**Kick-off memo: six-axis industrial robot arm, 6 kg**

Our customer makes steel frames in small batches. It runs its own welding and machine-tending cells, and its fitters repair them. It wants one floor-standing robot arm for both jobs.

**Work**
- Carries 6 kg, tool included. The centre of gravity is up to 100 mm ahead of the tool face and 50 mm off its axis.
- Reaches 1,360 mm from the turning axis of the base to the wrist centre.
- Turns at 130°/s or more on the three main axes and 150°/s on the three wrist axes.
- Base turns 150° each way, the tool tilts 100° each way and spins 320° each way.
- Returns to a taught point within 0.1 mm.
- Holds its load when power fails.
- Runs two shifts a day, indoors at 5 to 40 °C, in grinding dust, weld spatter and occasional splashes.

**Fit**
- Tool face to ISO 9409-1-40-4-M6.
- The arm comes with its own mounting plate, at most 620 mm square, which the customer welds to a steel column.
- 200 kg at most with that plate, for the customer's hoist.
- Three-phase 220 V, 3.4 kW of motors. The control cabinet is a separate project.
- A closed space on the arm for a valve block of 120 × 80 × 60 mm and 0.5 kg, with a way out for a hose.

**Upkeep**
- Any motor, wearing part or wrist cable can be changed on site with hand tools.
- Zero positions can be found again without measuring equipment.
- Positions survive three months unplugged.

**Making it**
We plan 300 a year at a works cost of 5,500 USD without the cabinet. We are a machine builder with our own machine shop, but no heat treatment.

**Design reasoning**

## What the stretched arm asks of each axis

The worst pose is the arm level and fully stretched. Two shifts a day means that holding loads count against rated torque, not peak. With estimated masses (upper arm 14 kg, elbow 15.5 with the valve block, forearm and fork 6, tilting wrist 3), axis 2 holds

9.81 × (14×0.27 + 15.5×0.6 + 6×1.02 + 3×1.2 + 6×1.4) ≈ 306 N m.

| Axis | Needed, N m | Rated / peak, N m | Motor, total ratio | Top speed |
|---|---|---|---|---|
| 1 base | 195 (43 kg m² to 130°/s in 0.5 s) | 204 / 612 | 750 W, 107 | 163°/s |
| 2 shoulder | 306 | 412 / 1,029 | 1,500 W, 121 | 149°/s |
| 3 elbow | 111 at most | 155 / 412 | 750 W, 81 | 223°/s |
| 4 forearm | 13 | 25 / 56 | 200 W, 100 | 169°/s |
| 5 tilt | 13 (6 kg at 206 mm, plus the wrist itself) | 17 / 39 | 100 W, 75 | 270°/s |
| 6 tool | 3 (6 kg at 50 mm) | 11 / 23 | 100 W, 50 | 398°/s |

The motors add up to 3.4 kW. Each has a brake. On axis 2 it holds 8 × 121 = 968 N m, on axis 5 0.32 × 75 = 24 N m.

## Where the motors sit

| Choice | Taken | Rejected, and why |
|---|---|---|
| Elbow drive | On the elbow axis | At the shoulder with a push rod: takes (3.0 + 4.0) kg × 9.81 × 0.6 m = 41 N m off axis 2, which has 106 N m spare, and adds rod joints that wear |
| Upper arm | One casting on the right side | A fork round both sides: needs a second bearing at each joint and blocks the way by which motors 2 and 3 come out |
| Base motor | Beside a hollow reducer | In line: fills the middle, where a 30 mm cable bundle must pass |
| Tool motor | In the tilting wrist | In the fork, with belt and bevel gears: bevels need shimming at every repair and tie axes 5 and 6 together |
| Links | Sand castings | Die castings: the cost aim can't carry a die for 300 pieces a year. Weldments: need stress relief, which we can't do |

Axis 2 lies 160 mm ahead of axis 1, the upper arm is 600 mm from axis to axis, and the wrist centre is 583 mm along a forearm raised 144 mm. Reach is 160 + 600 + √(583² + 144²) = 1,360.5 mm; a round 580 mm would fall 2.4 mm short of the target.

## Carrying the arm on its reducers

Axes 1 to 3 use cycloidal reducers with their own main bearings, so each joint needs no other. What hangs off the turret loads the bearings of reducer 1 with 306 + 9.81 × 44.5 × 0.16 = 376 N m. They take 1,764.

Motor 1 drives reducer 1 through a 24-tooth pinion and a 79-tooth gear. With no hardening in house, both are cut from quenched and tempered bar, and the teeth are finish-hobbed last. Their backlash, 0.12 mm and up to 0.145 at the widest centre distance, moves the flange by up to 0.145 / 59.25 / 32.54 × 1,450 = 0.11 mm. Taught points should therefore be approached from one side.

The turret's wall under reducer 2 takes the shoulder's moment past the cover's seat, so it swells from 8 to 24 mm there.

Six M12 screws join the arm to reducer 2. At 45 kN each they hold 6 × 45,000 × 0.15 × 0.036 = 1,460 N m by friction, above the 1,029 N m peak. Hardened washers spread their load on the aluminium.

At the arm's 128 mm waist, the two flanks alone (9 × 40 mm, 58 mm from the middle) see about 27 MPa at peak torque.

## A wrist that cables can cross

Axes 4 to 6 use strain wave reducers. The forearm hangs on the bearing of reducer 4, which carries 9.81 × (6×0.31 + 3×0.47 + 6×0.67) ≈ 72 N m at rest and takes 258. Axis 4 is hollow: a hollow drive shaft turns round a thin liner with the wrist's cables in it. Toothed belts drive axes 4 and 5, so their motors lie beside the axis.

Motor 6 moves with the tilting body. Its two 4 mm cables cross axis 5 in a two-turn coil between a drum and a smooth guide.

## What each piece is made of

| Pieces | Material | Process and what it asks |
|---|---|---|
| Base, turret | Cast iron | Cored sand casting. Their mass doesn't load axis 2 |
| Upper arm, elbow housing, forearm tube, fork, tilt body | Aluminium A356 | Sand cast, delivered in T6. 1° draft on flat walls, about 3 mm on machined faces |
| Covers, motor caps, connector box | Aluminium A356 | Sand cast, ends or rims faced |
| Pinion, centre gear | 42CrMo4 | Turned, seats ground, hobbed |
| Shafts, trunnion, forearm hub, cable sleeve, stops | C45 | Turned or milled |
| Belt plate, nose plate, tail cap, gland plates, collar ring, liner holder, input cap | 6061-T6 | Milled or turned |
| Tool flange; liner tube | Stainless 304 | Turned; sawn, with ground ends |
| Adapter ring | Cast iron | Sand cast, then turned all over |
| Battery board | FR4 | Etched and soldered |
| Mounting plate, connector plate, motor plate, brackets | S235 | Laser cut, the brackets bent. The mounting plate has to be weldable |
| Top box; hatch | DC01; 5052-H32 | Laser cut, the box bent |
| Shaft guard, cable drum, cable guide | PA12 | Printed in powder, with no mould to pay for |

Bought: motors, reducers, belts, pulleys, bearings, seals, connectors and conduits.

## Stops and zeros

Axes 1 to 3 have buffered stops. On axes 2 and 3 a dowelled steel block meets a polyurethane pad 2° past the range, and metal 10° later. The pad of axis 2 takes about 70 J (estimate, to be tested), so a full-speed run needs the brake too. The stretched arm brings ½ × 29 kg m² × (2.6 rad/s)² = 98 J, and gravity adds to it. Pad and block must be enlarged to stop that without the brake, which may cost some range. So must the stop of axis 1, a 3 mm sleeve on an M12 screw that meets ½ × 43 kg m² × (2.84 rad/s)² = 173 J; axis 3 needs the same sum. The base must keep its 150°, and axes 2 and 3 the 90° and 76° at which the arm is level and fully stretched.

Axes 1 to 4 and 6 each have a pair of notches that line up at zero. On axis 5, a 4 mm pin goes through the left cheek into the tilt body. Dowels in the foot, turret, arm ends and forearm tube keep those zeros when a piece is taken off.

## Twelve cables from base to wrist

Two coded sockets at the rear, one for power and one for encoders, feed two cables per motor. The bundle rises through a 35 mm sleeve in axis 1. Eight cables go on in a 42.5 mm conduit along the upper arm, and four run through the forearm. These four part at connectors behind the elbow, whose 7 mm plugs pass the liner one at a time. A wrist cable is changed without touching a contact.

A 3.6 V cell backs up the encoders: 8.5 Ah / 0.6 mA = 14,000 h. 

## Building it and taking it apart

1. Bolt the base to its plate. Add reducer 1, the centre gear, the turret and motor 1.
2. Fit reducer 2 from the right and motor 2 from the left, then the upper arm.
3. Build the elbow with axis 3 on the bench and hang it on the arm. Add reducer 4.
4. Draw in the harness. Fit the belt plate with motor 4, the liner, the tube and the fork.
5. Fit the tilt body, axis 5, the nose with axis 6, and the cable coil.
6. Grease axes 1 to 3, set the zeros, close the covers on liquid gasket. Add the top box and the connector box.

Motors 2 and 3 come out to the left under their caps, and the brake leaves with the motor. A prop can slip or be forgotten, so axes 2 and 3 are each locked at zero by a hardened 12 mm pin. It goes from the right through a pad of the upper arm into the pad behind it, on the turret or the elbow housing. Two pins come with the arm, and a label on each cap asks for them; the model shows neither. They are good for twice the 306 and 111 N m, because the masses are estimates: on axis 2, 612 / 0.101 = 6.1 kN bends the pin to about 200 MPa and presses on the arm's aluminium with 72 at most. If a dead motor or a stuck brake keeps the arm from its zero, it must hang from the hoist instead.

## Check against the brief

| Target | Verdict |
|---|---|
| 6 kg at the given offset | Holding torque met by calculation, cables not counted; axis 5 is tightest, 13 of 17 N m. The bearings of reducers 2, 3, 5 and 6 are still to be checked |
| Reach 1,360 mm | Met: 1,360.5 mm |
| 130 and 150°/s | Met: slowest are 149 (axis 2) and 169 (axis 4) |
| Base 150°, tilt 100°, tool 320° | Met: 165, 110, 360 |
| Repeat within 0.1 mm | Not shown: 0.11 mm can go on gear backlash alone, so the control must keep to one side. The play and spring of all six drives must be added up, then tested |
| Hold on power failure | Met by brake ratings: axis 3 holds 3.2 × 81 = 259 N m, axis 4 130, axis 6 16. On axes 4 and 5 the belt must hold too; its pull of about 15 N is still to be compared with the maker's limit |
| Two shifts at 5 to 40 °C, dust, spatter, splashes | To be tested, once the life of reducers, bearings and belts has been worked out |
| ISO tool face | Met: four M6 on a 40 mm circle, 50 mm spigot, 6 mm pin hole |
| Plate 620 mm square, weldable | Met: 530 × 560 mm, in S235. The base has to be unbolted from it for the welding |
| 200 kg | Not shown: the estimate is 185 kg, plus about 7 kg of cables, which leaves only 8. The pieces must be added up from the model, and the base or turret lightened if they exceed the limit |
| 220 V, 3.4 kW | Met: six 220 V motors, 3,400 W together |
| Valve space and hose | Room met: box 166 × 116 × 90 mm outside, in 1.5 mm sheet. Not closed yet: four bend reliefs in the lid, about 1.5 × 5 mm, must be sealed. An M25 blanking plug closes the rear hole, which would otherwise stay open until the customer fits a gland |
| Repairs with hand tools | Provided for; to be tried by fitters |
| Zeros without measuring equipment | Provided for: notches to line up, and a pin on axis 5, which isn't in the model yet. An error of 0.1 mm between the turret's notches moves the flange by 0.9 mm, so a key that fits both must be added and tried |
| Three months unplugged | Met: about 19 months |
| 300 a year | Served by sand casting, laser cutting and printing |
| 5,500 USD | Not costed, which must be done before release. Served by the absence of dies and moulds, and by standard motors |

Trade-offs I accept, and points that stay open:
- Axes 4 to 6 have no mechanical stop and rely on the control. Open: a runaway can tear the cables in axes 4 and 5 and the tool's lines on axis 6, so stops must be added.
- Covers are located by their screws only, and some walls beside screws are thin. Those walls must still be checked against the screws' pull.
- The pinion has little lead-in and must be felt into mesh.
- The stop dowels' press fit and the adapter ring's play in the turret, 0.03 to 0.10 mm within tolerance, still need a trial.

Two needs are missed. The valve space isn't closed until the reliefs in its lid are sealed. The stops of axes 1 and 2 can't end a full-speed run without the brake, and that of axis 3 is unproved. The model below still lacks the seals and the stronger stops, and they hold up its release.

design.py (build123d, millimetres) builds the pieces and their assembly, and ends with product, the parts list, where each made piece names the folder of its shop programs. Part 1 of 5:

FILE: design.py
"""Six-axis industrial robot arm, 6 kg, 1,360 mm to the wrist centre."""
import functools
import math
from typing import NamedTuple

from build123d import *


# ---------------------------------------------------------------- axes and pose
SHOULDER_X, SHOULDER_Z = 160, 395  # axis 2, from axis 1 and the underside of the foot
ARM_L = 600  # axis 2 to axis 3
ELBOW_RISE = 144  # axis 3 to axis 4
FOREARM_L = 583  # axis 3 to the wrist centre, along axis 4
FLANGE_X = 100  # wrist centre to the face of the tool flange
POSE = {1: -28, 2: -21.5, 3: 14.5, 4: -37, 5: 51, 6: 0}  # from zero: arm upright, forearm square to it, wrist straight
RANGE = {1: (-165, 165), 2: (-70, 100), 3: (-80, 80), 4: (-150, 150), 5: (-110, 110), 6: (-360, 360)}

# ---------------------------------------------------------------- shop sizes
DRAFT = 1  # degrees, on all cast walls
LEAN = math.tan(math.radians(DRAFT))
STOCK = 3  # on cast faces that are machined
PRINT = 22  # cores stand out of their castings by this
LEAD_IN = 0.5  # chamfer of seats and spigots
EDGE_BREAK = 0.3  # the programs take it off the outer edges of the links' machined faces
PLAY = 0.04  # comes off the diameter of a spigot
TIGHT = 0.03  # goes onto the diameter of a press fit
BEARING_SLIP, JOURNAL_FIT, DOWEL_SLIP = 0.02, 0.01, 0.05  # a supporting bearing's seat is more by the first (G7), its journal (k5) or a hardened dowel (m6) by the second, a dowel's loose hole by the third
FLOAT = 0.3  # between a supporting bearing's outer ring and the floor of its seat: the reducer on the same shaft locates it
SEAL_CONE = (3, 4)  # a shaft's end that enters a lip seal is so much thinner, over this length (DIN 3760)
MARK_W, MARK_IN, MARK_L = 4, 2, 5
MARK_PAD_W, MARK_PAD_R, MARK_PAD_L = 36, (113, 98), (90, 30)  # the pads for those of axes 2 and 3: the radius of each axis's rims, and the lengths on the barrels and on the arm
LOCK_HOLE, LOCK_EDGE, LOCK_IN = 12.5, 12, 30  # in the same pads, for the 12 mm pins that lock these axes at zero: diameter, distance from the rim, depth in the barrels
PITCH = {3: 0.5, 4: 0.7, 5: 0.8, 6: 1, 8: 1.25, 10: 1.5, 12: 1.75}
TAP_DRILL = {3: 2.5, 4: 3.3, 5: 4.2, 6: 5, 8: 6.8, 10: 8.5, 12: 10.2}
CLEARANCE = {3: 3.4, 4: 4.5, 5: 5.5, 6: 6.6, 8: 9, 10: 11, 12: 14}
CAP_HEAD = {3: (5.5, 2.5), 4: (7, 3), 5: (8.5, 4), 6: (10, 5), 8: (13, 6), 10: (16, 8), 12: (18, 10)}  # ISO 4762: head, key
BUTTON_HEAD = {3: (5.7, 2), 4: (7.6, 2.5), 5: (9.5, 3), 6: (10.5, 4)}  # ISO 7380: head, key
SPOT = {3: 6.5, 4: 8.5, 5: 10.5, 6: 11.5, 8: 14.5, 10: 18, 12: 20}  # counterbores and spot faces
CORD, GROOVE_W, GROOVE_H = 2, 2.8, 1.5  # O-rings and their grooves

# ---------------------------------------------------------------- mounting plate, base and connector box
PLATE_L, PLATE_W, PLATE_T, PLATE_AHEAD = 530, 560, 20, 16
PLATE_CHAMFER = 0.5  # on both faces
FOOT, FOOT_T, FOOT_CORNER = 360, 15, 42
FOOT_HOLE = (158, 122)  # two at each corner
FOOT_RIM_R, FOOT_RIM_H, FOOT_PLUG_R = 173, 2, 167.5  # a low rim round the drum, with the blanking screws of the jacking holes
DRUM_R, DRUM_TOP, DRUM_BORE_R = 158, 199, 145
DECK_Z, DECK_T = 98, 12
HUB_R, HUB_Z, HUB_TOP = 93, 82, 112  # seat of reducer 1
GALLERY_Z, GALLERY_ANGLE, GALLERY_BOSS, GALLERY_PORT_R, GREASE_WAY = 97, -45, 19, 68, 6  # takes the grease from under reducer 1 to the outside
FOOT_DOWEL_Y, FOOT_DOWEL_SLIDE = 165, 2  # a hole and a slot under the foot
BASE_RIB_T, BASE_RIB_Z, BASE_RIB_ANGLES = 8, 62, (0, 60, 120, 240, 300)
BOX_W, BOX_H, BOX_Z, BOX_R = 136, 163, 116.5, 10  # BOX_Z is its middle
BOX_FRONT, BOX_REAR, BOX_WALL, BOX_LID_T = -158, -254, 7, 4
NECK_W, NECK_H, NECK_R, NECK_END = 126, 153, 9, -192  # the base's spigot for the box
WINDOW_W, WINDOW_H, WINDOW_Z = 100, 124, 112
STOP_1_R, BUFFER_D, BUFFER_BORE, BUFFER_H = 180, 24, 17.5, 12  # the stop screw of axis 1, and the sleeve on its head; only the dog reaches it
SOCKET_Y, SOCKET_Z = 30, 113  # rectangular connectors, housing size 10B: cut-out 35 x 65, holes 32 x 83
SOCKET_W, SOCKET_L, SOCKET_FLANGE_L, SOCKET_H, SOCKET_CUT, SOCKET_HOLES = 43, 73, 95, 29, (35, 65), (32, 83)
HOOD_H, HOOD_GLAND_D, HOOD_GLAND_L = 78, 36, 20

# ---------------------------------------------------------------- turret, its cover and the shoulder cap
RING_R, RING_Z, RING_TOP = 164, 200, 218
SKIRT_R, TURRET_W, TURRET_CORNER, TURRET_WALL = 141, 172, 30, 8
SEAM_Z, BULKHEAD_X = 308, 55
BUTTRESS_T, BUTTRESS_X = 24, (33, 45, 66, 130)  # the right wall under reducer 2: its thickness, and where it starts to swell inward, is full and has run out
ROOF_Z, EAVE_Z, ROOF_SLOPE, ROOF_W, ROOF_REAR = 466, 433, 20, 100, -120  # heights at the bulkhead
COVER_WALL, COVER_GAP = 5, 0.8
DOG_W, DOG_H, DOG_END, DOG_BEVEL = 24, 18, 194, 4
LUG_X, LUG_W, LUG_OUT, LUG_TOP = -84, 26, 108, 298
BARREL_RIGHT, BARREL_LEFT = -88, 92  # both motor barrels
BARREL_2_R, BARREL_2_WALL, CAP_2_END, CAP_2_CHAMFER = 91, 9, 182, (20, 32)
LOBE, LOBE_R = (-38, -56), 58  # room for the plugs of motor 2, from axis 2
GLAND_1_Z, GLAND_1_Y = 264, -124
GLAND_BOSS_R, GLAND_BORE, GLAND_PLATE_D, GLAND_PLATE_T, GLAND_PCD, GLAND_THREAD, GLAND_NUT_ROOM = 46, 60, 84, 4, 73, 40, 55
GLAND_RING_D, GLAND_SEAT = 61, 5.5  # the raised ring that the fitting sits on, and its height over the boss
CAP_WALL, CAP_FOOT = 5, 10

# ---------------------------------------------------------------- upper arm: half widths along it, at three depths
ARM_INNER, ARM_FLANK, SPINE_FOOT, SPINE_TOP = -91, -144, -160, -185
ARM_STATIONS = (0, 130, 330, 480, ARM_L)
ARM_HALF = (91, 76, 64, 66, 76)
SPINE_FOOT_HALF = (79, 47, 33, 41, 63)
SPINE_TOP_HALF = (71, 37, 21, 30, 56)
ARM_WALL = 8
ARM_FLANK_IN = (7, 10, 11, 10, 7), (8, 10, 10, 10, 8)  # from the outline to the core, at the inner wall and at the bend: between the cups the flanks thicken toward the wall that feeds them
POCKET_FLOOR, CUP_ROOF = -158, -130
POCKET_2, POCKET_3 = (59, 25, 104), (46, 24, 98)  # radius at the axis, radius at the narrow end, their distance
POCKET_STEP = (34, 3, 56)  # in the floor of the elbow's pocket: distance from the axis, depth, width
CUP_GAP = 2.5  # between the cast faces of a cup and what passes them
GREASE_2, GREASE_3 = (0, -42), (0, 28)  # plugs in the pockets
STOP_NOTCH, STOP_END, OVERRUN = 12, 11, 2  # stop blocks in the cups: notches for their screws, degrees past the last screw and past the range
STOP_BUFFER_ARC, STOP_SQUEEZE, STOP_CHAMFER, OVER_HEADS = 42, 10, 1.5, 8  # buffers: length and stroke in degrees, gap to the cup's wall, height over the reducer's flange
STOP_NOSE, STOP_GROOVE, STOP_PLAY = (15, 10), (12, 9), 1  # length and width of a block's noses; width and depth of their milled groove in the cup's roof

# ---------------------------------------------------------------- elbow housing, from axis 4 above axis 3
HOUSING_W, HOUSING_H, HOUSING_CHAMFER, HOUSING_WALL = 110, 124, 9, 6
HOUSING_REAR, HOUSING_TAPER, COLLAR_X, COLLAR_END, COLLAR_R = -80, 74, 112, 132, 57
THROAT_W, THROAT_FRONT = 84, 92
BARREL_3_R, BARREL_3_WALL, CAP_3_END, CAP_3_CHAMFER = 77, 7, 166, (20, 22)
GLAND_2_X, GLAND_2_Y = -5, -75
RIB_X, RIB_L, RIB_W, RIB_TOP = (-48, 60), 24, 66, 75  # they carry the top box
PAD_X, PAD_L, PAD_W, PAD_TOP = 92, 22, 40, 65
REAR_COVER_END, DOME_R, DOME_END, DOME_CHAMFER, REAR_WALL = -112, 47, -130, 10, 4
HATCH_Z, HATCH_W, HATCH_H, HATCH_T, HATCH_GAP = -96, 80, 74, 3, 0.2  # its top edge lies under the rear cover
TOP_X, TOP_L, TOP_W, TOP_H, TOP_T = 12, 166, 116, 90, 1.5
TOP_HOLE, TOP_HOLE_Z, TOP_REAR_HOLE_Y = 25, 49, 25

# ---------------------------------------------------------------- forearm, from axis 4 above axis 3, and wrist, from the wrist centre
TUBE_D, TUBE_BORE, TUBE_FROM, TUBE_TO = 84, 70, 146, 379
TUBE_FLANGE_D, TUBE_FLANGE_T, TUBE_PCD, TUBE_PILOT, TUBE_PILOT_L = 106, 8, 95, 78, 4
FORK_REAR, FORK_FLANGE_T = TUBE_TO - FOREARM_L, 14
FORK_GAP, FORK_ROOT = 73, -88
CHEEK_R, CHEEK_H, CHEEK_Y, CHEEK_WALL = 50, 80, 62, 6
KINK_X, KINK_ANGLE, CHEEK_REAR = -130, 15, -189
BAND_R, BAND_H = 58, 98
COVER_Y, BEAD_Y, BEAD_W, BEAD_R, CHEEK_COVER_WALL = 75, 85, 24, 25, 4
FACET_X, FACET_ANGLE = -120, 23
TILT_R, TILT_W, TILT_FRONT, TILT_REAR, TILT_FACE_H, TAIL_H, TAIL_END = 48, 70, 44, -46, 88, 66, -76
NOSE_T, NOSE_D, NOSE_END = 8, 68, 62
TOOL_D, TOOL_SPIGOT, TOOL_SPIGOT_L, TOOL_PCD, TOOL_RECESS, TOOL_RECESS_L, TOOL_PIN = 56, 50, 6.5, 40, 25, 6, 6  # ISO 9409-1-40-4-M6
CONDUIT_D, HOSE_D = 42.5, 21.2  # over their corrugations

# ---------------------------------------------------------------- frames
RIGHT, LEFT, FRONT, REAR, DOWN = Rot(90, 0, 0), Rot(-90, 0, 0), Rot(0, 90, 0), Rot(0, -90, 0), Rot(180, 0, 0)  # z looks that way
HERE = Location()
TURRET = Pos(0, 0, PLATE_T)
BASE = TURRET * Rot(0, 0, -POSE[1])
AXIS_2 = Pos(SHOULDER_X, 0, SHOULDER_Z)
ARM = TURRET * AXIS_2 * Rot(0, POSE[2], 0)
AXIS_3 = Pos(0, 0, -ELBOW_RISE)
ELBOW = ARM * Pos(0, 0, ARM_L) * Rot(0, POSE[3], 0) * AXIS_3.inverse()
FOREARM = ELBOW * Rot(POSE[4], 0, 0)
WRIST = FOREARM * Pos(FOREARM_L, 0, 0)
TILT = WRIST * Rot(0, POSE[5], 0)
KINK = Pos(KINK_X, CHEEK_Y, 0) * Rot(0, 0, KINK_ANGLE) * LEFT  # the rear part of the left cover's seam
OVER = Rot(180, 0, 0)  # from the left cheek to the right one
UP = (Align.CENTER, Align.CENTER, Align.MIN)
CUT, KEEP = Mode.SUBTRACT, Mode.INTERSECT


# ---------------------------------------------------------------- features
def polar(r, angle):
    return r * math.cos(math.radians(angle)), r * math.sin(math.radians(angle))


def spots(face, points):
    return [face * Pos(*p) for p in points]


def circle_of(face, pcd, count, first=0):
    return spots(face, [polar(pcd / 2, first + k * 360 / count) for k in range(count)])


def corners(u, v):
    return [(u, v), (-u, v), (-u, -v), (u, -v)]


def rod(d, z0, z1, *places, mode=Mode.ADD):
    with Locations(*[at * Pos(0, 0, z0) for at in places or [HERE]]):
        Cylinder(d / 2, z1 - z0, align=UP, mode=mode)


def block(x, y, z, at=HERE, mode=Mode.ADD):
    """A box between two values of x, of y and of z."""
    with Locations(at * Pos(sum(x) / 2, sum(y) / 2, sum(z) / 2)):
        Box(abs(x[1] - x[0]), abs(y[1] - y[0]), abs(z[1] - z[0]), mode=mode)


def polygon(points, radius=0):
    with BuildSketch() as flat:
        with BuildLine():
            Polyline(*points, close=True)
        make_face()
        if radius:
            fillet(flat.vertices(), radius)
    return Sketch([f if f.normal_at().Z > 0 else -f for f in flat.faces()])


def rounded(w, h, r):
    with BuildSketch() as flat:
        RectangleRounded(w, h, r)
    return flat.sketch


def disc(r):
    with BuildSketch() as flat:
        Circle(r)
    return flat.sketch


def sector(inner, outer, start, end):
    with BuildSketch() as flat:
        with BuildLine():
            for r in (inner, outer):
                ThreePointArc(polar(r, start), polar(r, (start + end) / 2), polar(r, end))
            for a in (start, end):
                Line(polar(inner, a), polar(outer, a))
        make_face()
    return Sketch([f if f.normal_at().Z > 0 else -f for f in flat.faces()])


def arc_slot(r, start, end, w):
    with BuildSketch() as flat:
        SlotArc(Edge.make_three_point_arc(*[polar(r, a) for a in (start, (start + end) / 2, end)]), w)
    return Sketch([f if f.normal_at().Z > 0 else -f for f in flat.faces()])


def bevelled(w, h, c):
    with BuildSketch() as flat:
        Rectangle(w, h)
        chamfer(flat.vertices(), c)
    return flat.sketch


def drop(r1, r2, to):
    """Two circles, the first about the origin, and their tangents."""
    way, a = math.degrees(math.atan2(to[1], to[0])), math.degrees(math.acos((r1 - r2) / math.hypot(*to)))
    near, far = lambda t: Vector(polar(r1, way + t)), lambda t: Vector(to) + Vector(polar(r2, way + t))
    with BuildSketch() as flat:
        with BuildLine():
            ThreePointArc(near(a), near(180), near(-a))
            Line(near(-a), far(-a))
            ThreePointArc(far(-a), far(0), far(a))
            Line(far(a), near(a))
        make_face()
    return flat.sketch


def turned(profile, at=HERE, mode=Mode.ADD):
    """An outline of (diameter, height), revolved about the z of at."""
    revolve(at * Plane.XZ.location * polygon([(d / 2, z) for d, z in profile]), Axis(at.position, Plane(at).z_dir), mode=mode)


def through(*sections, mode=Mode.ADD):
    """Straight from each section to the next."""
    loft([s.face() for s in sections], ruled=True, mode=mode)


def drawn(section, at, *reach, mode=Mode.ADD):
    """Walls with draft from the parting at at to each reach; section(less) is the outline, less that much a side."""
    through(*[at * Pos(0, 0, z) * section(abs(z) * LEAN) for z in sorted((0, *reach))], mode=mode)


def eased(profile):
    """The outline with a lead-in at each square outside corner."""
    ring = [Vector(d / 2, z) for d, z in profile]
    sense = sum(a.cross(b).Z for a, b in zip(ring, ring[1:] + ring[:1]))
    out = []
    for a, b, c in zip(ring[-1:] + ring, ring, ring[1:] + ring[:1]):
        u, v = b - a, c - b
        corner = b.X > 0 and abs(u.dot(v)) < 1e-6 and u.cross(v).Z * sense > 0 and min(u.length, v.length) > 2.5 * LEAD_IN
        out += [b - u.normalized() * LEAD_IN, b + v.normalized() * LEAD_IN] if corner else [b]
    return [(2 * v.X, v.Y) for v in out]


def slots(screws, w, slide, z0, z1):
    with BuildSketch() as flat:
        SlotOverall(w + slide, w)
    for at in screws.seats:
        extrude(at * Pos(0, 0, z0) * flat.sketch, z1 - z0, mode=CUT)


def seat(at, d, depth, above=2 * STOCK):
    """A bore down from the face at, with its lead-in."""
    turned([(0, above), (d + 2 * LEAD_IN, above), (d + 2 * LEAD_IN, 0), (d, -LEAD_IN), (d, -depth), (0, -depth)], at, CUT)


def skim(at, size=600, height=60):
    """Takes off what stands above a machined face."""
    block((-size / 2, size / 2), (-size / 2, size / 2), (0, height), at, CUT)


def o_ring_groove(at, bore):
    turned([(bore, 1), (bore, -GROOVE_H), (bore + 2 * GROOVE_W, -GROOVE_H), (bore + 2 * GROOVE_W, 1)], at, CUT)


def zero_mark(at):
    """A notch down from the face at, whose origin lies on a rim and whose x points outward."""
    with BuildSketch(mode=Mode.PRIVATE) as flat:
        SlotOverall(6 * MARK_IN, MARK_W)
    extrude(at * Pos(2 * MARK_IN, 0, -MARK_L) * flat.sketch, MARK_L + 1, mode=CUT)


def lock_hole(at, depth):
    """A hole for a lock pin, inward from the zero mark at."""
    rod(LOCK_HOLE, -depth, 1, at * Pos(-LOCK_EDGE, 0), mode=CUT)


class Screws(NamedTuple):
    """Like screws: each seat is the face under a head, grip is what they clamp, tap a tapped wall that they may run through."""
    d: int
    length: int
    grip: float
    seats: list
    tap: float = 0
    button: bool = False

    def on(self, place):
        return self._replace(seats=[place.inverse() * s for s in self.seats])

    def moved(self, *places):
        return self._replace(seats=[p * s for p in places for s in self.seats])

    @property
    def thread(self):
        return self.tap or self.length - self.grip + 2 * PITCH[self.d]

    @property
    def drilled(self):
        return self.thread + 2 * PITCH[self.d]


def clearance(screws, sunk=0):
    rod(CLEARANCE[screws.d], -screws.grip - 0.5, 0.5, *screws.seats, mode=CUT)
    if sunk:
        rod(SPOT[screws.d], 0, sunk, *screws.seats, mode=CUT)


def tapped(screws):
    rod(screws.d, -screws.grip - screws.thread - 0.5 * bool(screws.tap), 0.5 - screws.grip, *screws.seats, mode=CUT)
    if not screws.tap:
        rod(TAP_DRILL[screws.d], -screws.grip - screws.drilled, -screws.grip, *screws.seats, mode=CUT)


# ---------------------------------------------------------------- drives, all
class Motor(NamedTuple):
    """An AC servo motor: its face lies on z = 0, the shaft points to -z; its plugs and its key, or the flat of a small one, to +x."""
    watts: int
    torque: float
    brake: float
    side: int
    length: int
    flange: int
    pilot: int
    pcd: int
    screw: int
    shaft: int
    shaft_l: int
    key: int
    plug: int
    grams: int


class Cycloidal(NamedTuple):
    """A cycloidal reducer: its flange seats on z = 0, the output looks to +z."""
    rated: int
    peak: int
    ratio: int
    d: int
    flange: int
    pilot: int
    pcd: int
    count: int
    output: int
    screw: int
    group: tuple
    motor_z: int
    grams: int


MOTOR_1500 = Motor(1500, 4.77, 8, 100, 180, 10, 95, 115, 8, 19, 55, 6, 16, 6400)
MOTOR_750 = Motor(750, 2.39, 3.2, 80, 146, 8, 70, 90, 6, 19, 35, 6, 12, 3000)
MOTOR_200 = Motor(200, 0.64, 1.3, 60, 112, 7, 50, 70, 4, 11, 30, 0, 10, 1300)
MOTOR_100 = Motor(100, 0.32, 0.32, 40, 104, 5, 30, 46, 4, 8, 25, 0, 7, 650)
MOTOR_PILOT_L, FLAT = 3, 0.5
CYCLOIDAL_2 = Cycloidal(412, 1029, 121, 159, 18, 130, 147, 16, 116, 12, (31, 29, 26), -42, 6500)
CYCLOIDAL_3 = Cycloidal(167, 412, 81, 133, 16, 108, 122, 12, 94, 10, (27, 24, 20), -36, 4000)
CYCLOIDAL_OUT, CYCLOIDAL_IN_D, CYCLOIDAL_SEAL = 46, 30, (30, 47, 7)
R1_Z, R1_D, R1_BODY, R1_CARRIER, R1_BORE, R1_L, R1_FLANGE, R1_RATIO = 108, 222, 182, 165, 66, 68, (20, 40), 32.54  # hollow, 490 N m; its bearings take a moment of 1764 N m
R1_IN_D, R1_IN_TOP, R1_PILOT, R1_CARRIER_GRIP = 96, 179, 72, 57
ADAPTER_PLAY, SLEEVE_TIGHT = 0.04, 0.07
ADAPTER_D, ADAPTER_WAIST, ADAPTER_ROOM, ADAPTER_SPIGOT, ADAPTER_FLOOR, ADAPTER_STEP, GEAR_ROOF = 276, 232, 202, 216, R1_Z + R1_L, 174, 204
MODULE, PINION_TEETH, GEAR_TEETH, BACKLASH = 1.5, 24, 79, 0.06  # each tooth is thinner by the last
MOTOR_1_X, MOTOR_1_Z, PINION_WAY = -MODULE * (PINION_TEETH + GEAR_TEETH) / 2, 224, 50
GEAR_Z, GEAR_W, GEAR_BORE, PINION_W, PINION_HUB, END_WASHER = 189, 13, 43, 14, 30, (6.6, 28, 3)
GEAR_BEARING, SLEEVE_SEAL = (50, 65, 7), (40, 62, 7)
SLEEVE_BORE, SLEEVE_COLLAR, SLEEVE_SEAT, SLEEVE_TOP = 35, 48, R1_Z - 3, 226
R4_X, R4_D, R4_T, R4_BODY, R4_DEPTH, R4_OUT, R4_OUT_D, R4_IN, R4_IN_D, R4_BORE, R4_SHAFT, R4_RATIO = COLLAR_X, 115, 9, 90, 27.5, 21, 76, -33.5, 42, 29, 35, 50  # size 25; its bearing takes a moment of 258 N m
HOUSING_ROOM_END, COLLAR_SEAT = 80, 6.5
SHAFT_BEARING, SHAFT_D, SHAFT_BORE, SHAFT_CUP_D, SHAFT_END, LINER_D, LINER_WALL = (20, 32, 7), 22, 16, 48, -100, 15, 0.5
LINER_BEARING, LINER_JOURNAL, LINER_JOURNAL_L = (15, 17, 10), 14.88, 14  # a bush in the end of the drive shaft, and the liner's ground end
HOLDER_D, HOLDER_FLANGE_D, HOLDER_PCD, HOLDER_MOUTH, LINER_SEAT, LINER_SPIGOT = 22, 40, 32, 7, 36, 14.95  # the liner's other end is ground too, and glued into its holder up to a shoulder
GUARD_BORE, GUARD_BELL, GUARD_WALL, GUARD_CONE, GUARD_END, GUARD_GAP = 30, 54, 1.5, 52, 82, 2  # the guard round the drive shaft; it is open where motor 4 closes it, but for the gap
GUARD_FOOT_W, GUARD_FOOT_T, GUARD_HOLE, GUARD_RIB = 68, 4, (27, 10), (50, 3)
SHELF_Z, SHELF_T, SHELF_X, SHELF_SLOT, SADDLE_L, SHELF_TIES = 28.5, 2.5, (-100.5, -60), 5, 8, (-80, -96.5)  # on the guard, for the wrist's connectors
BELT_PLATE_X, BELT_PLATE_T, BELT_PLATE_W, BELT_PLATE_TOP, BELT_PLATE_STEP, BELT_PLATE_END, LEDGE_Y = -69, 8, 94, 28, -39, -76, 36
BELT_PITCH = 3  # HTD 3M
BELT_4, BELT_5 = (20, 40, 60, 9), (24, 36, 110, 6)  # teeth of the motor's pulley, the reducer's and the belt; width
BELT_4_X, BELT_5_Y = -93, 69
BELT_WAY_R, BELT_WAY_Y, MOTOR_WAY_D, MOTOR_WAY_Y, HUB_WAY_D, HUB_WAY_Y = (19.5, 14), 73.5, 29, 75.5, 22, 81.5  # milled in a cheek cover, round belt 5, its motor's pulley and the other pulley's hub
WRIST_SOCKET, WRIST_PLUG, WRIST_PLUG_IN, WRIST_SOCKET_X = (9, 22), (7, 16), 8, -84  # diameters and lengths: the wrist's cables part over the belt plate, at plugs that pass the liner one by one
WRIST_LANES = {(5, 0): (16, 60), (6, 0): (7, 90), (6, 1): (-7, 120), (5, 1): (-16, 150)}  # axis and kind of cable: y of its connector, and the angle between that one's two keys
R5_Y, R5_D, R5_T, R5_OUT, R5_OUT_D, R5_NOSE_L, R5_RATIO = 43, 70, 17.5, 12, 48, 6, 50  # size 20, flat; it comes with a bare wave generator
WAVE_D, WAVE_BORE, WAVE_Z, WAVE_PCD = 40, 20, (-7, -1), 26
WRIST_BEARING, WRIST_SHAFT_D, WRIST_FLANGE_D, WRIST_FLANGE_T, WRIST_SHAFT_END = (10, 19, 5), 12, 32, 3, 79.5
INPUT_CAP_T, INPUT_CAP_RIM, INPUT_CAP_BOSS, BEARING_LIP = 3, 1.5, 54, (16, 1)
MOTOR_5_Y, MOTOR_PLATE_L, MOTOR_PLATE_H, MOTOR_PLATE_T, SLIDE = 50, 54, 64, 4, 3
TILT_BEARING, TRUNNION_SPIGOT, TRUNNION_BORE, TRUNNION_END = (60, 78, 10), 44, 32, -55
# The two cables of motor 6 lie side by side round axis 5 like a clock spring, between a drum on the trunnion and a guide on the fork.
# They are 380 long from the guide's tie to the drum: wound tight at +110 degrees they need 365, and at -110 the guide has room for 395.
COIL_D, COIL_H, COIL_TURNS, COIL_OUTER_R = 4, 9, 2, 31.5
SPOOL_R, SPOOL_WALL, SPOOL_OPEN, SPOOL_FLANGE_R, SPOOL_FLANGE_T, SPOOL_PCD, SPOOL_WINDOW_X = 18, 2, 68, 33, 3.2, 46, -6
SNAIL_R, SNAIL_END, SNAIL_TIE = 10.5, 45, 62  # the drum's wall curls inward, from 180 degrees to the second; the cables are tied to it at the third
GUIDE_R, GUIDE_REAR_R, GUIDE_L, GUIDE_WALL, GUIDE_FLOOR, GUIDE_PLAY, GUIDE_RUN = 34.5, 27, 38, 1.5, 2, 0.2, 1
MOUTH_L, MOUTH_W, MOUTH_TONGUE, MOUTH_TIE = 26, 10, 40, 33
GUIDE_FOOT, GUIDE_FOOT_AT, GUIDE_HOLES, GUIDE_NECK = (12, 36), (-90, -6, -12.5), 24, (34, 5)
TILT_WALL_Y, MASTER_R, MASTER_D, MASTER_L = 25, 40, 4, 6  # a pin goes through the left cheek into the tilt body at zero
R6_X, R6_D, R6_T, R6_OUT, R6_OUT_D, R6_PILOT, R6_RATIO = 60, 62, 24, 27, 46, 20, 50
NOSE_SPIGOT, NOSE_SPIGOT_L, NOSE_SEAL = 62, 3, (20, 35, 7)
BOARD_L, BOARD_W, BOARD_T, BOARD_HOLES, BOARD_Z, STANDOFF_L = 76, 30, 1.6, 66, 170, 10
BOARD_CORNER, CELL_SOCKET, FEED_SOCKET_Y = 2, (22, 6), -9
CELL_D, CELL_L, CELL_Z = 26, 50, 60
BRACKET_W, BRACKET_T, BRACKET_FOOT, BRACKET_TONGUE, BRACKET_BEND, TIES_AT = 20, 3, 34, 44, 20, (16, 36)
HARNESS_D, WRIST_BUNDLE_D = 30, 11  # all twelve cables, and the four of the wrist
HARNESS_W, HARNESS_T, HARNESS_TAIL, HARNESS_REACH, HARNESS_TONGUE, HARNESS_TIE, HARNESS_Z = 20, 4, 24, 16, 86, 77, 104  # bracket on the connector plate
CLAMP_W, CLAMP_T, CLAMP_TAIL, CLAMP_REACH, CLAMP_TONGUE, CLAMP_TIE, CLAMP_FOOT_W, CLAMP_HOLES = 14, 2, 5, 13, 14, 7, 24, 14  # tie brackets
EAR = (3, 2)  # length and height of the ears that keep a tie on its tongue
CLAMP_1_Y, CLAMP_1_Z, CLAMP_PAD = CLAMP_REACH + HARNESS_D / 2, 244, 12
OUTPUT_O_RING, PORT_O_RING = 34, 9  # round the bore and the grease port of a cycloidal reducer's output
VENT_2_AT, VENT_3_AT, VENT_WAY = (89.5, 78.75, -21), (75.5, -45, -19), 29  # radius, angle and height on each barrel; that of axis 2 lies on top, between two screws
OUTLET_R, OUTLET_Z, OUTLET_SUNK, OUTLET_WAY = 92, 211, 0.5, 75  # axis 1: a hole in the gear room's roof, and a gallery from it to the left rim of the turret
SEAL_Z, SEAL_BOSS_R, SEAL_BOSS_TOP, TURRET_PCD = 212, 42, 223, 244
SEAL_DEPTH, PILOT_DEPTH, INPUT_WAY, DRAW_GRIP, WALL_RELIEF, FACE_REACH = 7.3, 4, 36, 8, 6, 36
MOTOR_4_SLIDE, PULLEY_WAY, R5_WAY, TILT_SHOULDER = 2, 26, 54, 72
TAIL_POCKET, TAIL_BEVEL = (46, 56, 20), 14


def centres(belt):
    """The distance between two pulleys that an endless belt gives."""
    small, large, teeth, _ = belt
    b = BELT_PITCH * (teeth - (small + large) / 2)
    return (b + math.sqrt(b * b - 2 * (BELT_PITCH * (large - small) / math.pi) ** 2)) / 4


# Where the units sit, each in the frame of the link that carries it
AT_R1 = Pos(0, 0, R1_Z)
AT_M1, AT_PINION = Pos(MOTOR_1_X, 0, MOTOR_1_Z), Pos(MOTOR_1_X, 0, 0)
AT_R2 = AXIS_2 * Pos(0, BARREL_RIGHT, 0) * RIGHT
AT_M2 = AT_R2 * Pos(0, 0, CYCLOIDAL_2.motor_z) * Rot(0, 180, 0)
AT_R3 = AXIS_3 * Pos(0, BARREL_RIGHT, 0) * RIGHT
AT_M3 = AT_R3 * Pos(0, 0, CYCLOIDAL_3.motor_z) * DOWN
AT_OUT_2 = Pos(0, BARREL_RIGHT, 0) * RIGHT
AT_OUT_3 = Pos(0, BARREL_RIGHT, ARM_L) * RIGHT
AT_R4 = Pos(R4_X, 0, 0) * FRONT
AT_M4 = Pos(BELT_PLATE_X, 0, -centres(BELT_4)) * FRONT
AT_R5 = Pos(0, R5_Y, 0) * RIGHT
AT_M5 = Pos(-centres(BELT_5), MOTOR_5_Y, 0) * RIGHT * Rot(0, 0, 180)
AT_R6 = Pos(R6_X, 0, 0) * FRONT
AT_M6 = Pos(TILT_FRONT - NOSE_SPIGOT_L, 0, 0) * REAR * Rot(0, 0, -90)
AT_GLAND_1 = Pos(0, GLAND_1_Y, GLAND_1_Z) * RIGHT * Rot(0, 0, 45)
AT_GLAND_2 = Pos(GLAND_2_X, GLAND_2_Y, 0) * RIGHT
BOX_FACE = Pos(0, 0, BOX_Z) * REAR * Rot(0, 0, -90)  # y up, z to the rear
AT_BOX_LID = Pos(BOX_REAR, 0, 0) * BOX_FACE
AT_SOCKETS = spots(AT_BOX_LID, [(y, SOCKET_Z - BOX_Z, BOX_LID_T) for y in (-SOCKET_Y, SOCKET_Y)])
AT_BOARD = AT_BOX_LID * Pos(0, BOARD_Z - BOX_Z, BOX_LID_T - STANDOFF_L) * Rot(0, 180, 0)
ELBOW_REAR = Pos(HOUSING_REAR, 0, 0) * REAR * Rot(0, 0, -90)  # y up, z to the rear
AT_BELT_PLATE = Pos(BELT_PLATE_X - HOUSING_REAR, 0, 0) * ELBOW_REAR
AT_HATCH = ELBOW_REAR * Pos(0, HATCH_Z, 0)
AT_TOP_BOX = Pos(TOP_X, 0, RIB_TOP)
AT_HUB = AT_R4 * Pos(0, 0, R4_OUT)
AT_TUBE = Pos(TUBE_FROM, 0, 0) * FRONT
AT_SHAFT = AT_R4 * Pos(0, 0, R4_IN) * Rot(0, 180, 0)
AT_MOTOR_PLATE = Pos(-centres(BELT_5), MOTOR_5_Y, 0) * LEFT
AT_TRUNNION = Pos(0, -TILT_W / 2, 0) * RIGHT
AT_NOSE = Pos(TILT_FRONT, 0, 0) * FRONT
AT_TAIL = Pos(TILT_REAR, 0, 0) * REAR
AT_TOOL = AT_R6 * Pos(0, 0, R6_OUT) * Rot(0, 0, 180)
AT_CAP_2 = AXIS_2 * Pos(0, BARREL_LEFT, 0) * LEFT
AT_CAP_3 = AXIS_3 * Pos(0, BARREL_LEFT, 0) * LEFT
AT_COVER = Pos(0, 0, SEAM_Z)
AT_CHEEK = Pos(0, CHEEK_Y, 0) * LEFT
AT_BRACKET = Pos(0, POCKET_FLOOR + 1, ARM_L - 27) * RIGHT * Rot(0, 0, -90)
TONGUE = Pos(BRACKET_FOOT / 2, 0, -BRACKET_T) * Rot(0, BRACKET_BEND, 0) * Pos(0, 0, BRACKET_T)
AT_HARNESS = Pos(BOX_REAR, 0, HARNESS_Z) * FRONT
AT_CLAMP_1 = Pos(0, CLAMP_1_Y, CLAMP_1_Z) * Rot(0, 0, -90)
AT_CLAMP_5 = Pos(FORK_REAR + TUBE_PILOT_L + 0.5, 0, -CLAMP_REACH - WRIST_BUNDLE_D / 2) * REAR
AT_COIL, AT_SNAIL = Pos(0, TRUNNION_END, 0) * RIGHT, Pos(SNAIL_R - SPOOL_R, 0)  # the second, and the next two, in the frame of the first
MOUTH_SLOPE = math.degrees(math.asin((GUIDE_R - GUIDE_REAR_R) / GUIDE_L))
AT_MOUTH, AT_GUIDE_FOOT = Pos(-GUIDE_L, 0) * Rot(0, 0, MOUTH_SLOPE) * Pos(0, GUIDE_REAR_R), Pos(*GUIDE_FOOT_AT)
AT_COLLAR = AT_R4 * Pos(0, 0, R4_T)
LANE_Z = SHELF_Z + SHELF_T + WRIST_SOCKET[0] / 2
AT_WRIST_SOCKETS = {cable: Pos(WRIST_SOCKET_X, y, LANE_Z) * REAR for cable, (y, _) in WRIST_LANES.items()}
AT_WAVE = AT_R5 * Pos(0, 0, WAVE_Z[0]) * DOWN
AT_INPUT_CAP = AT_R5 * Pos(0, 0, -R5_T) * DOWN
AT_NOSE_SEAL = AT_R6 * Pos(0, 0, -SEAL_DEPTH)
AT_CELL = AT_BOX_LID * Pos(0, CELL_Z - BOX_Z, -CELL_D / 2 - 0.8) * FRONT


def motor_screws(m, at):
    return circle_of(at, m.pcd, 4, 45)


def output_screws(r):
    mid, end, step = r.group
    return [(side * x, y) for side in (1, -1) for x, y in ((end, -step), (mid, 0), (end, step))]


# ---------------------------------------------------------------- screws, each set in the frame of its link
# Cap screws are class 12.9, button heads 10.9. All screws and plugs go in with medium thread lock, which also seals those of motors 2 and 3 and the plugs against the grease.
FOOT_HOLES, SPARE_HOLES = ([Rot(0, 0, 90 * k) * Pos(FOOT_HOLE[0], side * FOOT_HOLE[1], z) for k in range(4)] for side, z in ((-1, FOOT_T - 1), (1, FOOT_T)))
WASHER_12, WASHER_10 = (13, 24, 2.5), (10.5, 20, 2)  # ISO 7089; those of the upper arm are hardened, and sunk
DOWEL_12, DOWEL_10, DOWEL_8, DOWEL_6, DOWEL_4 = (12, 24), (10, 24), (8, 20), (6, 40), (4, 10)
FOOT_DOWELS = spots(Rot(0, 0, 90), [(side * FOOT_DOWEL_Y, 0) for side in (1, -1)])
FOOT_SCREWS = Screws(12, 35, FOOT_T - 1 + WASHER_12[2], [h * Pos(0, 0, WASHER_12[2]) for h in FOOT_HOLES], PLATE_T)
FOOT_PLUGS = Screws(5, 8, 0, spots(Pos(0, 0, FOOT_T + FOOT_RIM_H), [polar(FOOT_PLUG_R, a) for a in range(-135, 136, 30)]), FOOT_T + FOOT_RIM_H, True)
DRAIN_D, DRAINS = 6.5, spots(Pos(0, 0, DECK_Z + DECK_T), [polar(DRUM_BORE_R - 15, a) for a in range(30, 360, 60)])  # in the deck
R1_BASE_SCREWS = Screws(10, 70, R1_CARRIER_GRIP, circle_of(AT_R1 * Pos(0, 0, R1_CARRIER_GRIP), 120, 6, 30))
GALLERY_PORT, GALLERY_L = Rot(0, 0, GALLERY_ANGLE) * Pos(GALLERY_PORT_R, 0, R1_Z), DRUM_R - GALLERY_PORT_R + 6
DRAIN_PLUG = Screws(10, 10, 0, [Rot(0, 0, GALLERY_ANGLE) * Pos(DRUM_R - 1.7, 0, GALLERY_Z) * FRONT])
R1_CASE_SCREWS = Screws(8, 30, R1_FLANGE[1] - R1_FLANGE[0], circle_of(AT_R1 * Pos(0, 0, R1_FLANGE[0]) * DOWN, 208, 12, 15))
GEAR_SCREWS = Screws(5, 20, 14, circle_of(Pos(0, 0, R1_IN_TOP + 14), 84, 6))
TURRET_SCREWS = Screws(10, 40, 17, spots(Pos(0, 0, RING_Z + 17), [polar(TURRET_PCD / 2, side * a) for a in (60, 120, 150) for side in (1, -1)]), RING_Z - ADAPTER_STEP)
TURRET_DOWEL = Pos(TURRET_PCD / 2, 0, RING_Z)
M1_SCREWS = Screws(6, 20, MOTOR_750.flange, motor_screws(MOTOR_750, AT_M1 * Pos(0, 0, MOTOR_750.flange)))
COVER_SCREWS = Screws(5, 20, CAP_FOOT, spots(AT_COVER * Pos(0, 0, CAP_FOOT), [(-32, 78), polar(133, 159), polar(133, -159), (-32, -78)]))
COVER_FLUTES = (90, 159, -159, -90)
BOX_SIDE_SCREWS = Screws(5, 12, BOX_W / 2 - 1 - NECK_W / 2, [Pos(BOX_FRONT - 9, side * (BOX_W / 2 - 1), z) * way for side, way in ((-1, RIGHT), (1, LEFT)) for z in (BOX_Z - 58, BOX_Z + 52)], (NECK_W - WINDOW_W) / 2, True)
BOX_LID_SCREWS = Screws(4, 10, BOX_LID_T, spots(AT_BOX_LID * Pos(0, 0, BOX_LID_T), corners(59, 53)), button=True)
SOCKET_SCREWS = Screws(4, 8, 4, [s * Pos(x, y, 4) for s in AT_SOCKETS for x, y in corners(SOCKET_HOLES[0] / 2, SOCKET_HOLES[1] / 2)], BOX_LID_T, True)
STOP_1_SCREW = Screws(12, 20, BOX_H / 2 - 1 - NECK_H / 2, [Pos(-STOP_1_R, 0, BOX_Z + BOX_H / 2 - 1)], BOX_Z + NECK_H / 2 - WINDOW_Z - WINDOW_H / 2)
EARTH_SCREW = Screws(5, 10, 0.8, [Pos(NECK_END - 0.8, 0, 0) * BOX_FACE * Pos(-40, 67)])
BOARD_SCREWS = Screws(3, 8, BOARD_T, spots(AT_BOARD, [(x, 0, BOARD_T) for x in (-BOARD_HOLES / 2, BOARD_HOLES / 2)]))
CLIP_SCREW = Screws(3, 5, 1.6, [AT_BOX_LID * Pos(0, CELL_Z - BOX_Z + 20, -1.6) * Rot(0, 180, 0)], BOX_LID_T)
GLAND_SCREWS = Screws(4, 12, GLAND_PLATE_T, circle_of(Pos(0, 0, GLAND_PLATE_T), GLAND_PCD, 4), button=True)
R2_SCREWS = Screws(6, 30, CYCLOIDAL_2.flange, circle_of(AT_R2 * Pos(0, 0, CYCLOIDAL_2.flange), CYCLOIDAL_2.pcd, CYCLOIDAL_2.count))
R3_SCREWS = Screws(6, 30, CYCLOIDAL_3.flange, circle_of(AT_R3 * Pos(0, 0, CYCLOIDAL_3.flange), CYCLOIDAL_3.pcd, CYCLOIDAL_3.count))


class Stop(NamedTuple):
    """A dowelled block under three screws of a reducer's case; middle is the number of the middle one. Two buffers meet it, which lie against a lug in the arm's cup.
    At the end of a buffer's stroke, one of the block's two noses meets the end of a groove in the cup's roof, metal on metal."""
    reducer: Cycloidal
    middle: int
    limits: tuple
    w: float
    roof: int  # of the cup, from the reducer's seat
    notch_z: int
    screw_l: int

    @property
    def inner(self):
        return self.reducer.pilot / 2 + STOP_PLAY

    @property
    def outer(self):
        return self.inner + self.w

    @property
    def top(self):
        return self.roof - CUP_GAP - self.reducer.flange

    @property
    def tip(self):
        return self.roof + STOP_GROOVE[1] - STOP_PLAY - self.reducer.flange

    @property
    def outline(self):
        return sector(self.inner, self.outer, -self.half, self.half)

    @property
    def nose_r(self):
        return self.inner + STOP_NOSE[1] / 2

    @property
    def noses(self):
        """On the block's top, between the notches."""
        return [Rot(0, 0, side * 180 / self.reducer.count) * Pos(self.nose_r, 0, self.top) * Rot(0, 0, 90) for side in (1, -1)]

    @property
    def groove(self):
        """The angles of the middles of its round ends."""
        reach = OVERRUN + STOP_SQUEEZE + 180 / self.reducer.count + math.degrees((STOP_NOSE[0] - STOP_GROOVE[0]) / 2 / self.nose_r)
        return self.angle + self.limits[0] - reach, self.angle + self.limits[1] + reach

    @property
    def buffer(self):
        """Its width and its height."""
        return self.w, self.roof - self.reducer.flange - OVER_HEADS

    @property
    def angle(self):
        return self.middle * 360 / self.reducer.count

    @property
    def half(self):
        return 360 / self.reducer.count + STOP_END

    @property
    def seat(self):
        return Rot(0, 0, self.angle) * Pos(0, 0, self.reducer.flange)

    @property
    def screws(self):
        """In the frame of the block."""
        r = self.reducer
        return Screws(6, self.screw_l, r.flange + self.notch_z, [Rot(0, 0, k * 360 / r.count) * Pos(r.pcd / 2, 0, self.notch_z) for k in (-1, 0, 1)])

    @property
    def dowels(self):
        """On the reducer's seat; they run through its flange into the block."""
        r = self.reducer
        return [Rot(0, 0, self.angle + side * 180 / r.count) * Pos(r.pcd / 2, 0) for side in (1, -1)]

    @property
    def dowel_room(self):
        """The depth of the block's blind holes, which keep the dowels in."""
        return DOWEL_6[1] - STOP_DOWEL_IN - self.reducer.flange + 0.5

    @property
    def buffers(self):
        """The first angle of each."""
        reach = self.half + OVERRUN
        return self.angle + self.limits[0] - reach - STOP_BUFFER_ARC, self.angle + self.limits[1] + reach

    @property
    def lug(self):
        return self.buffers[1] + STOP_BUFFER_ARC, self.buffers[0] + 360

    def others(self, screws):
        return screws._replace(seats=[at for k, at in enumerate(screws.seats) if abs(k - self.middle) > 1])

STOP_2, STOP_3 = STOPS = Stop(CYCLOIDAL_2, 11, RANGE[2], 15, 56, 25, 55), Stop(CYCLOIDAL_3, 3, RANGE[3], 11.5, 47, 20, 50)
STOP_DOWEL_IN, CASE_PIN_HOLE = 10, 6.2  # the dowels have room in the reducer's case, which its pilot centres
R2_PLAIN_SCREWS, STOP_2_SCREWS = STOP_2.others(R2_SCREWS), STOP_2.screws.moved(AT_R2 * STOP_2.seat)
R3_PLAIN_SCREWS, STOP_3_SCREWS = STOP_3.others(R3_SCREWS), STOP_3.screws.moved(AT_R3 * STOP_3.seat)
HOLDING_HOLES = R3_SCREWS.seats[1::3]  # drilled right through, to bolt the casting down
M2_SCREWS = Screws(8, 25, MOTOR_1500.flange, motor_screws(MOTOR_1500, AT_M2 * Pos(0, 0, MOTOR_1500.flange)), -CYCLOIDAL_2.motor_z - CYCLOIDAL_2.flange - WALL_RELIEF)
M3_SCREWS = Screws(6, 20, MOTOR_750.flange, motor_screws(MOTOR_750, AT_M3 * Pos(0, 0, MOTOR_750.flange)), -CYCLOIDAL_3.motor_z - CYCLOIDAL_3.flange - WALL_RELIEF)
FLOOR_T = BARREL_RIGHT - CYCLOIDAL_OUT - POCKET_FLOOR - 1  # of the arm's pockets, under a spot face
ARM_2_SCREWS = Screws(12, 40, FLOOR_T, spots(AT_OUT_2 * Pos(0, 0, CYCLOIDAL_OUT + FLOOR_T), output_screws(CYCLOIDAL_2)))
ARM_3_SCREWS = Screws(10, 40, FLOOR_T, spots(AT_OUT_3 * Pos(0, 0, CYCLOIDAL_OUT + FLOOR_T), output_screws(CYCLOIDAL_3)))
OUTPUT_DOWELS = {CYCLOIDAL_2: (Pos(0, 42, CYCLOIDAL_OUT), DOWEL_12), CYCLOIDAL_3: (Pos(14, -34, CYCLOIDAL_OUT), DOWEL_10)}  # they clock the arm on its reducers
GREASE_PLUGS = Screws(8, 8, 0, [at * Pos(*p, CYCLOIDAL_OUT + FLOOR_T) for at, p in ((AT_OUT_2, GREASE_2), (AT_OUT_3, GREASE_3))], FLOOR_T)
GEAR_ROOM_PLUG, OUTLET_PORT = Screws(8, 8, 0, [Pos(0, RING_R - OUTLET_SUNK, OUTLET_Z) * LEFT]), Pos(0, OUTLET_R, GEAR_ROOF)  # outlet and vent of axis 1, which is filled from below
VENT_2, VENT_3 = (Screws(6, 6, 0, [at * Rot(0, 0, angle) * Pos(r, 0, z) * FRONT]) for at, (r, angle, z) in ((AT_R2, VENT_2_AT), (AT_R3, VENT_3_AT)))  # grease outlets behind reducers 2 and 3
HARNESS_SCREWS = Screws(4, 8, HARNESS_T, spots(AT_HARNESS, [(x, 0, HARNESS_T) for x in (-4, -18)]), BOX_LID_T, True)
CLAMP_SCREWS = Screws(4, 8, CLAMP_T, [Pos(0, side * CLAMP_HOLES / 2, CLAMP_T) for side in (1, -1)], button=True)
CLAMP_1_SCREWS, CLAMP_5_SCREWS = (CLAMP_SCREWS.moved(at) for at in (AT_CLAMP_1, AT_CLAMP_5))
SPOOL_SCREWS = Screws(3, 6, 1.4, circle_of(AT_COIL * Pos(0, 0, 1.4), SPOOL_PCD, 2, 90), button=True)
GUIDE_SCREWS = Screws(4, 12, 5, spots(AT_COIL * AT_GUIDE_FOOT, [(0, side * GUIDE_HOLES / 2, 5) for side in (1, -1)]), button=True)
BRACKET_SCREWS = Screws(4, 10, BRACKET_T, spots(AT_BRACKET, [(x, 0, BRACKET_T) for x in (-10, 2)]), button=True)
CAP_2_FLUTES, CAP_3_FLUTES = (0, 124, 200, 280), (0, 90, 180, 270)
CAP_2_SCREWS = Screws(5, 20, CAP_FOOT, spots(AT_CAP_2 * Pos(0, 0, CAP_FOOT), [polar(r - 9, a) for r, a in zip((BARREL_2_R, math.hypot(*LOBE) + LOBE_R, BARREL_2_R, BARREL_2_R), CAP_2_FLUTES)]))
CAP_3_SCREWS = Screws(5, 20, CAP_FOOT, spots(AT_CAP_3 * Pos(0, 0, CAP_FOOT), [polar(BARREL_3_R - 9, a) for a in CAP_3_FLUTES]))
R4_SCREWS = Screws(4, 25, R4_T + COLLAR_SEAT, circle_of(AT_COLLAR * Pos(0, 0, COLLAR_SEAT), 102, 12, 15))
HUB_SCREWS = Screws(4, 12, 7, circle_of(AT_HUB * Pos(0, 0, 7), 57, 12))
HOLDER_SCREWS = Screws(3, 10, 5.5, circle_of(AT_HUB * Pos(0, 0, HUB_SCREWS.grip + 5.5), HOLDER_PCD, 3), 5.5)
GUARD_SCREWS = Screws(4, 12, GUARD_FOOT_T, [Pos(BELT_PLATE_X + GUARD_FOOT_T, side * GUARD_HOLE[0], GUARD_HOLE[1]) * FRONT for side in (1, -1)], BELT_PLATE_T, True)
SHAFT_SCREWS = Screws(3, 10, 6.5, circle_of(AT_SHAFT * Pos(0, 0, 6.5), 35.5, 6))
BELT_PLATE_SCREWS = Screws(5, 16, BELT_PLATE_T, spots(AT_BELT_PLATE * Pos(0, -5, BELT_PLATE_T), corners(41.5, 26)))
BELT_PLATE_DOWELS = spots(AT_BELT_PLATE, [(-41.5, -5), (41.5, 5)])
M4_SCREWS = Screws(4, 16, 4, motor_screws(MOTOR_200, AT_M4 * Pos(0, 0, -4) * DOWN))
M4_NUTS = [AT_M4 * Rot(0, 0, a) * Pos(MOTOR_200.pcd / 2, 0, MOTOR_200.flange) for a in range(45, 360, 90)]  # the motor's notches keep them from turning
REAR_COVER_SCREWS = Screws(4, 30, 22, spots(ELBOW_REAR * Pos(0, 0, 22), corners(45, 52)))
HATCH_SCREWS = Screws(4, 10, HATCH_T, spots(AT_HATCH * Pos(0, -7, HATCH_T), corners(33, 17)), button=True)
TOP_BOX_SCREWS = Screws(6, 12, TOP_T, [Pos(x, y, RIB_TOP + TOP_T) for x in RIB_X for y in (-24, 24)])
TOP_LID_SCREWS = Screws(3, 6, TOP_T, [AT_TOP_BOX * Pos(x, side * TOP_W / 2, TOP_H - 10) * way for side, way in ((-1, RIGHT), (1, LEFT)) for x in (-60, 60)], button=True)
TUBE_REAR_SCREWS = Screws(5, 16, TUBE_FLANGE_T, circle_of(AT_TUBE * Pos(0, 0, TUBE_FLANGE_T), TUBE_PCD, 12, 15), TUBE_FROM - R4_X - R4_OUT)
TUBE_FRONT_SCREWS = Screws(5, 16, TUBE_FLANGE_T, circle_of(Pos(TUBE_TO - TUBE_FLANGE_T, 0, 0) * REAR, TUBE_PCD, 12, 15))
TUBE_DOWELS = [Pos(x, 0, -TUBE_PCD / 2) * way for x, way in ((TUBE_FROM, REAR), (TUBE_TO, FRONT))]  # z looks out of the tube
R5_SCREWS = Screws(3, 25, R5_T + INPUT_CAP_RIM, circle_of(AT_INPUT_CAP * Pos(0, 0, INPUT_CAP_RIM), 62, 12, 15), R5_Y - FORK_GAP / 2)
WAVE_SCREWS = Screws(3, 8, WRIST_FLANGE_T, circle_of(AT_WAVE * Pos(0, 0, WRIST_FLANGE_T), WAVE_PCD, 4, 45), WAVE_Z[1] - WAVE_Z[0])
TILT_SCREWS = Screws(4, 12, R5_Y - R5_OUT - TILT_WALL_Y, circle_of(Pos(0, TILT_WALL_Y, 0) * RIGHT, 34, 6))
TRUNNION_SCREWS = Screws(3, 25, -TRUNNION_END - TILT_W / 2, circle_of(Pos(0, TRUNNION_END, 0) * RIGHT, 52, 4, 45), 6)
MOTOR_PLATE_SCREWS = Screws(4, 12, MOTOR_PLATE_T, spots(AT_MOTOR_PLATE * Pos(0, 0, MOTOR_PLATE_T), corners(17, 27)))
M5_SCREWS = Screws(4, 10, MOTOR_100.flange, motor_screws(MOTOR_100, AT_M5 * Pos(0, 0, MOTOR_100.flange)), MOTOR_PLATE_T)
CHEEK_SCREWS = Screws(4, 16, 8, spots(AT_CHEEK * Pos(0, 0, 8), [(44, 0), (-72, 33.5), (-72, -33.5)]))
KINK_SCREWS = Screws(4, 12, 6, spots(KINK * Pos(0, 0, 6), [(-50, 32), (-50, -32)]))
NOSE_SCREWS = Screws(4, 12, 4, spots(AT_NOSE * Pos(0, 0, 4), corners(37, 28)))
M6_SCREWS = Screws(4, 12, MOTOR_100.flange, motor_screws(MOTOR_100, AT_M6 * Pos(0, 0, MOTOR_100.flange)))
R6_SCREWS = Screws(3, 30, R6_T - 2, circle_of(AT_R6 * Pos(0, 0, R6_T - 2), 55, 12))
TOOL_SCREWS = Screws(3, 16, 9, circle_of(AT_TOOL * Pos(0, 0, 9), 38, 8, 22.5))
TOOL_THREADS = Screws(6, 8, 0, circle_of(Pos(0, 0, FLANGE_X - R6_X - R6_OUT), TOOL_PCD, 4, 45), FLANGE_X - R6_X - R6_OUT)
TAIL_SCREWS = Screws(3, 20, 13, spots(AT_TAIL * Pos(0, 0, 13), corners(27.5, 29.5)))
DRAW_1_SCREW, DRAW_2_SCREW, DRAW_3_SCREW, DRAW_6_SCREW = (Screws(d, length, grip, [at * Pos(0, 0, -m.shaft_l - grip) * DOWN]) for d, length, grip, m, at in (
    (6, 16, END_WASHER[2], MOTOR_750, AT_M1), (6, 20, DRAW_GRIP, MOTOR_1500, AT_M2), (6, 20, DRAW_GRIP, MOTOR_750, AT_M3), (3, 12, 6, MOTOR_100, AT_M6)))
PINION_SET_SCREW = Screws(5, 6, 0, [Pos(0, MOTOR_750.shaft / 2 + 6, 212) * LEFT], 6)

# The zero marks of each axis, on the link before it and on the link after it; those of axis 3 are the other way round
MARKS_1 = Rot(0, 0, -90) * Pos(DRUM_R - 3.2, 0, DRUM_TOP), Rot(0, 0, -90) * Pos(RING_R, 0, RING_Z) * DOWN
MARKS_2 = AT_R2 * Pos(MARK_PAD_R[0], 0), Pos(MARK_PAD_R[0], ARM_INNER, 0) * LEFT
MARKS_3 = AT_R3 * Pos(MARK_PAD_R[1], 0), Pos(MARK_PAD_R[1], ARM_INNER, ARM_L) * LEFT
MARKS_4 = Pos(COLLAR_END, 0, COLLAR_R) * FRONT * Rot(0, 0, 180), Pos(R4_X + R4_OUT, 0, TUBE_FLANGE_D / 2) * REAR
MARKS_5 = Pos(0, R5_Y + 7, MASTER_R) * LEFT, Pos(0, TILT_W / 2, MASTER_R) * LEFT
MASTER_PLUG = Screws(5, 4, 0, [MARKS_5[0]])  # shuts the way of the zero pin, which leads from outside into the wrist
MARKS_6 = Pos(NOSE_END, 0, NOSE_D / 2) * FRONT * Rot(0, 0, 180), Pos(FLANGE_X - TOOL_SPIGOT_L, 0, TOOL_D / 2) * FRONT * Rot(0, 0, 180)


# ---------------------------------------------------------------- castings: each has a body with its stock, and a room that a core or the sand leaves
def between(x, z, at=RIGHT, reach=200):
    """Keeps what lies between two values of x and of z at the parting, with draft to both sides."""
    drawn(lambda less: Pos(sum(x) / 2, sum(z) / 2) * bevelled(x[1] - x[0] - 2 * less, z[1] - z[0] - 2 * less, 1), at, -reach, reach, mode=KEEP)


def bosses(screws, d, down, up):
    """Leaves metal in a room round tapped holes."""
    rod(d, -screws.grip - down, up - screws.grip, *screws.seats, mode=CUT)


def flutes(screws, angles, height, grow=0):
    """Open ways for the screws of a cover, or with grow, the wall behind them."""
    w = SPOT[screws.d] + 1.5 + 2 * grow
    for at, a in zip(screws.seats, angles):
        low, high = (-screws.grip - 2 * STOCK, height) if grow else (2, height)
        through(*[at * Rot(0, 0, a) * Pos(15, 0, z) * rounded(30 + w + 2 * z * LEAN, w + 2 * z * LEAN, w / 2 - 0.5 + z * LEAN) for z in (low, high)], mode=CUT)
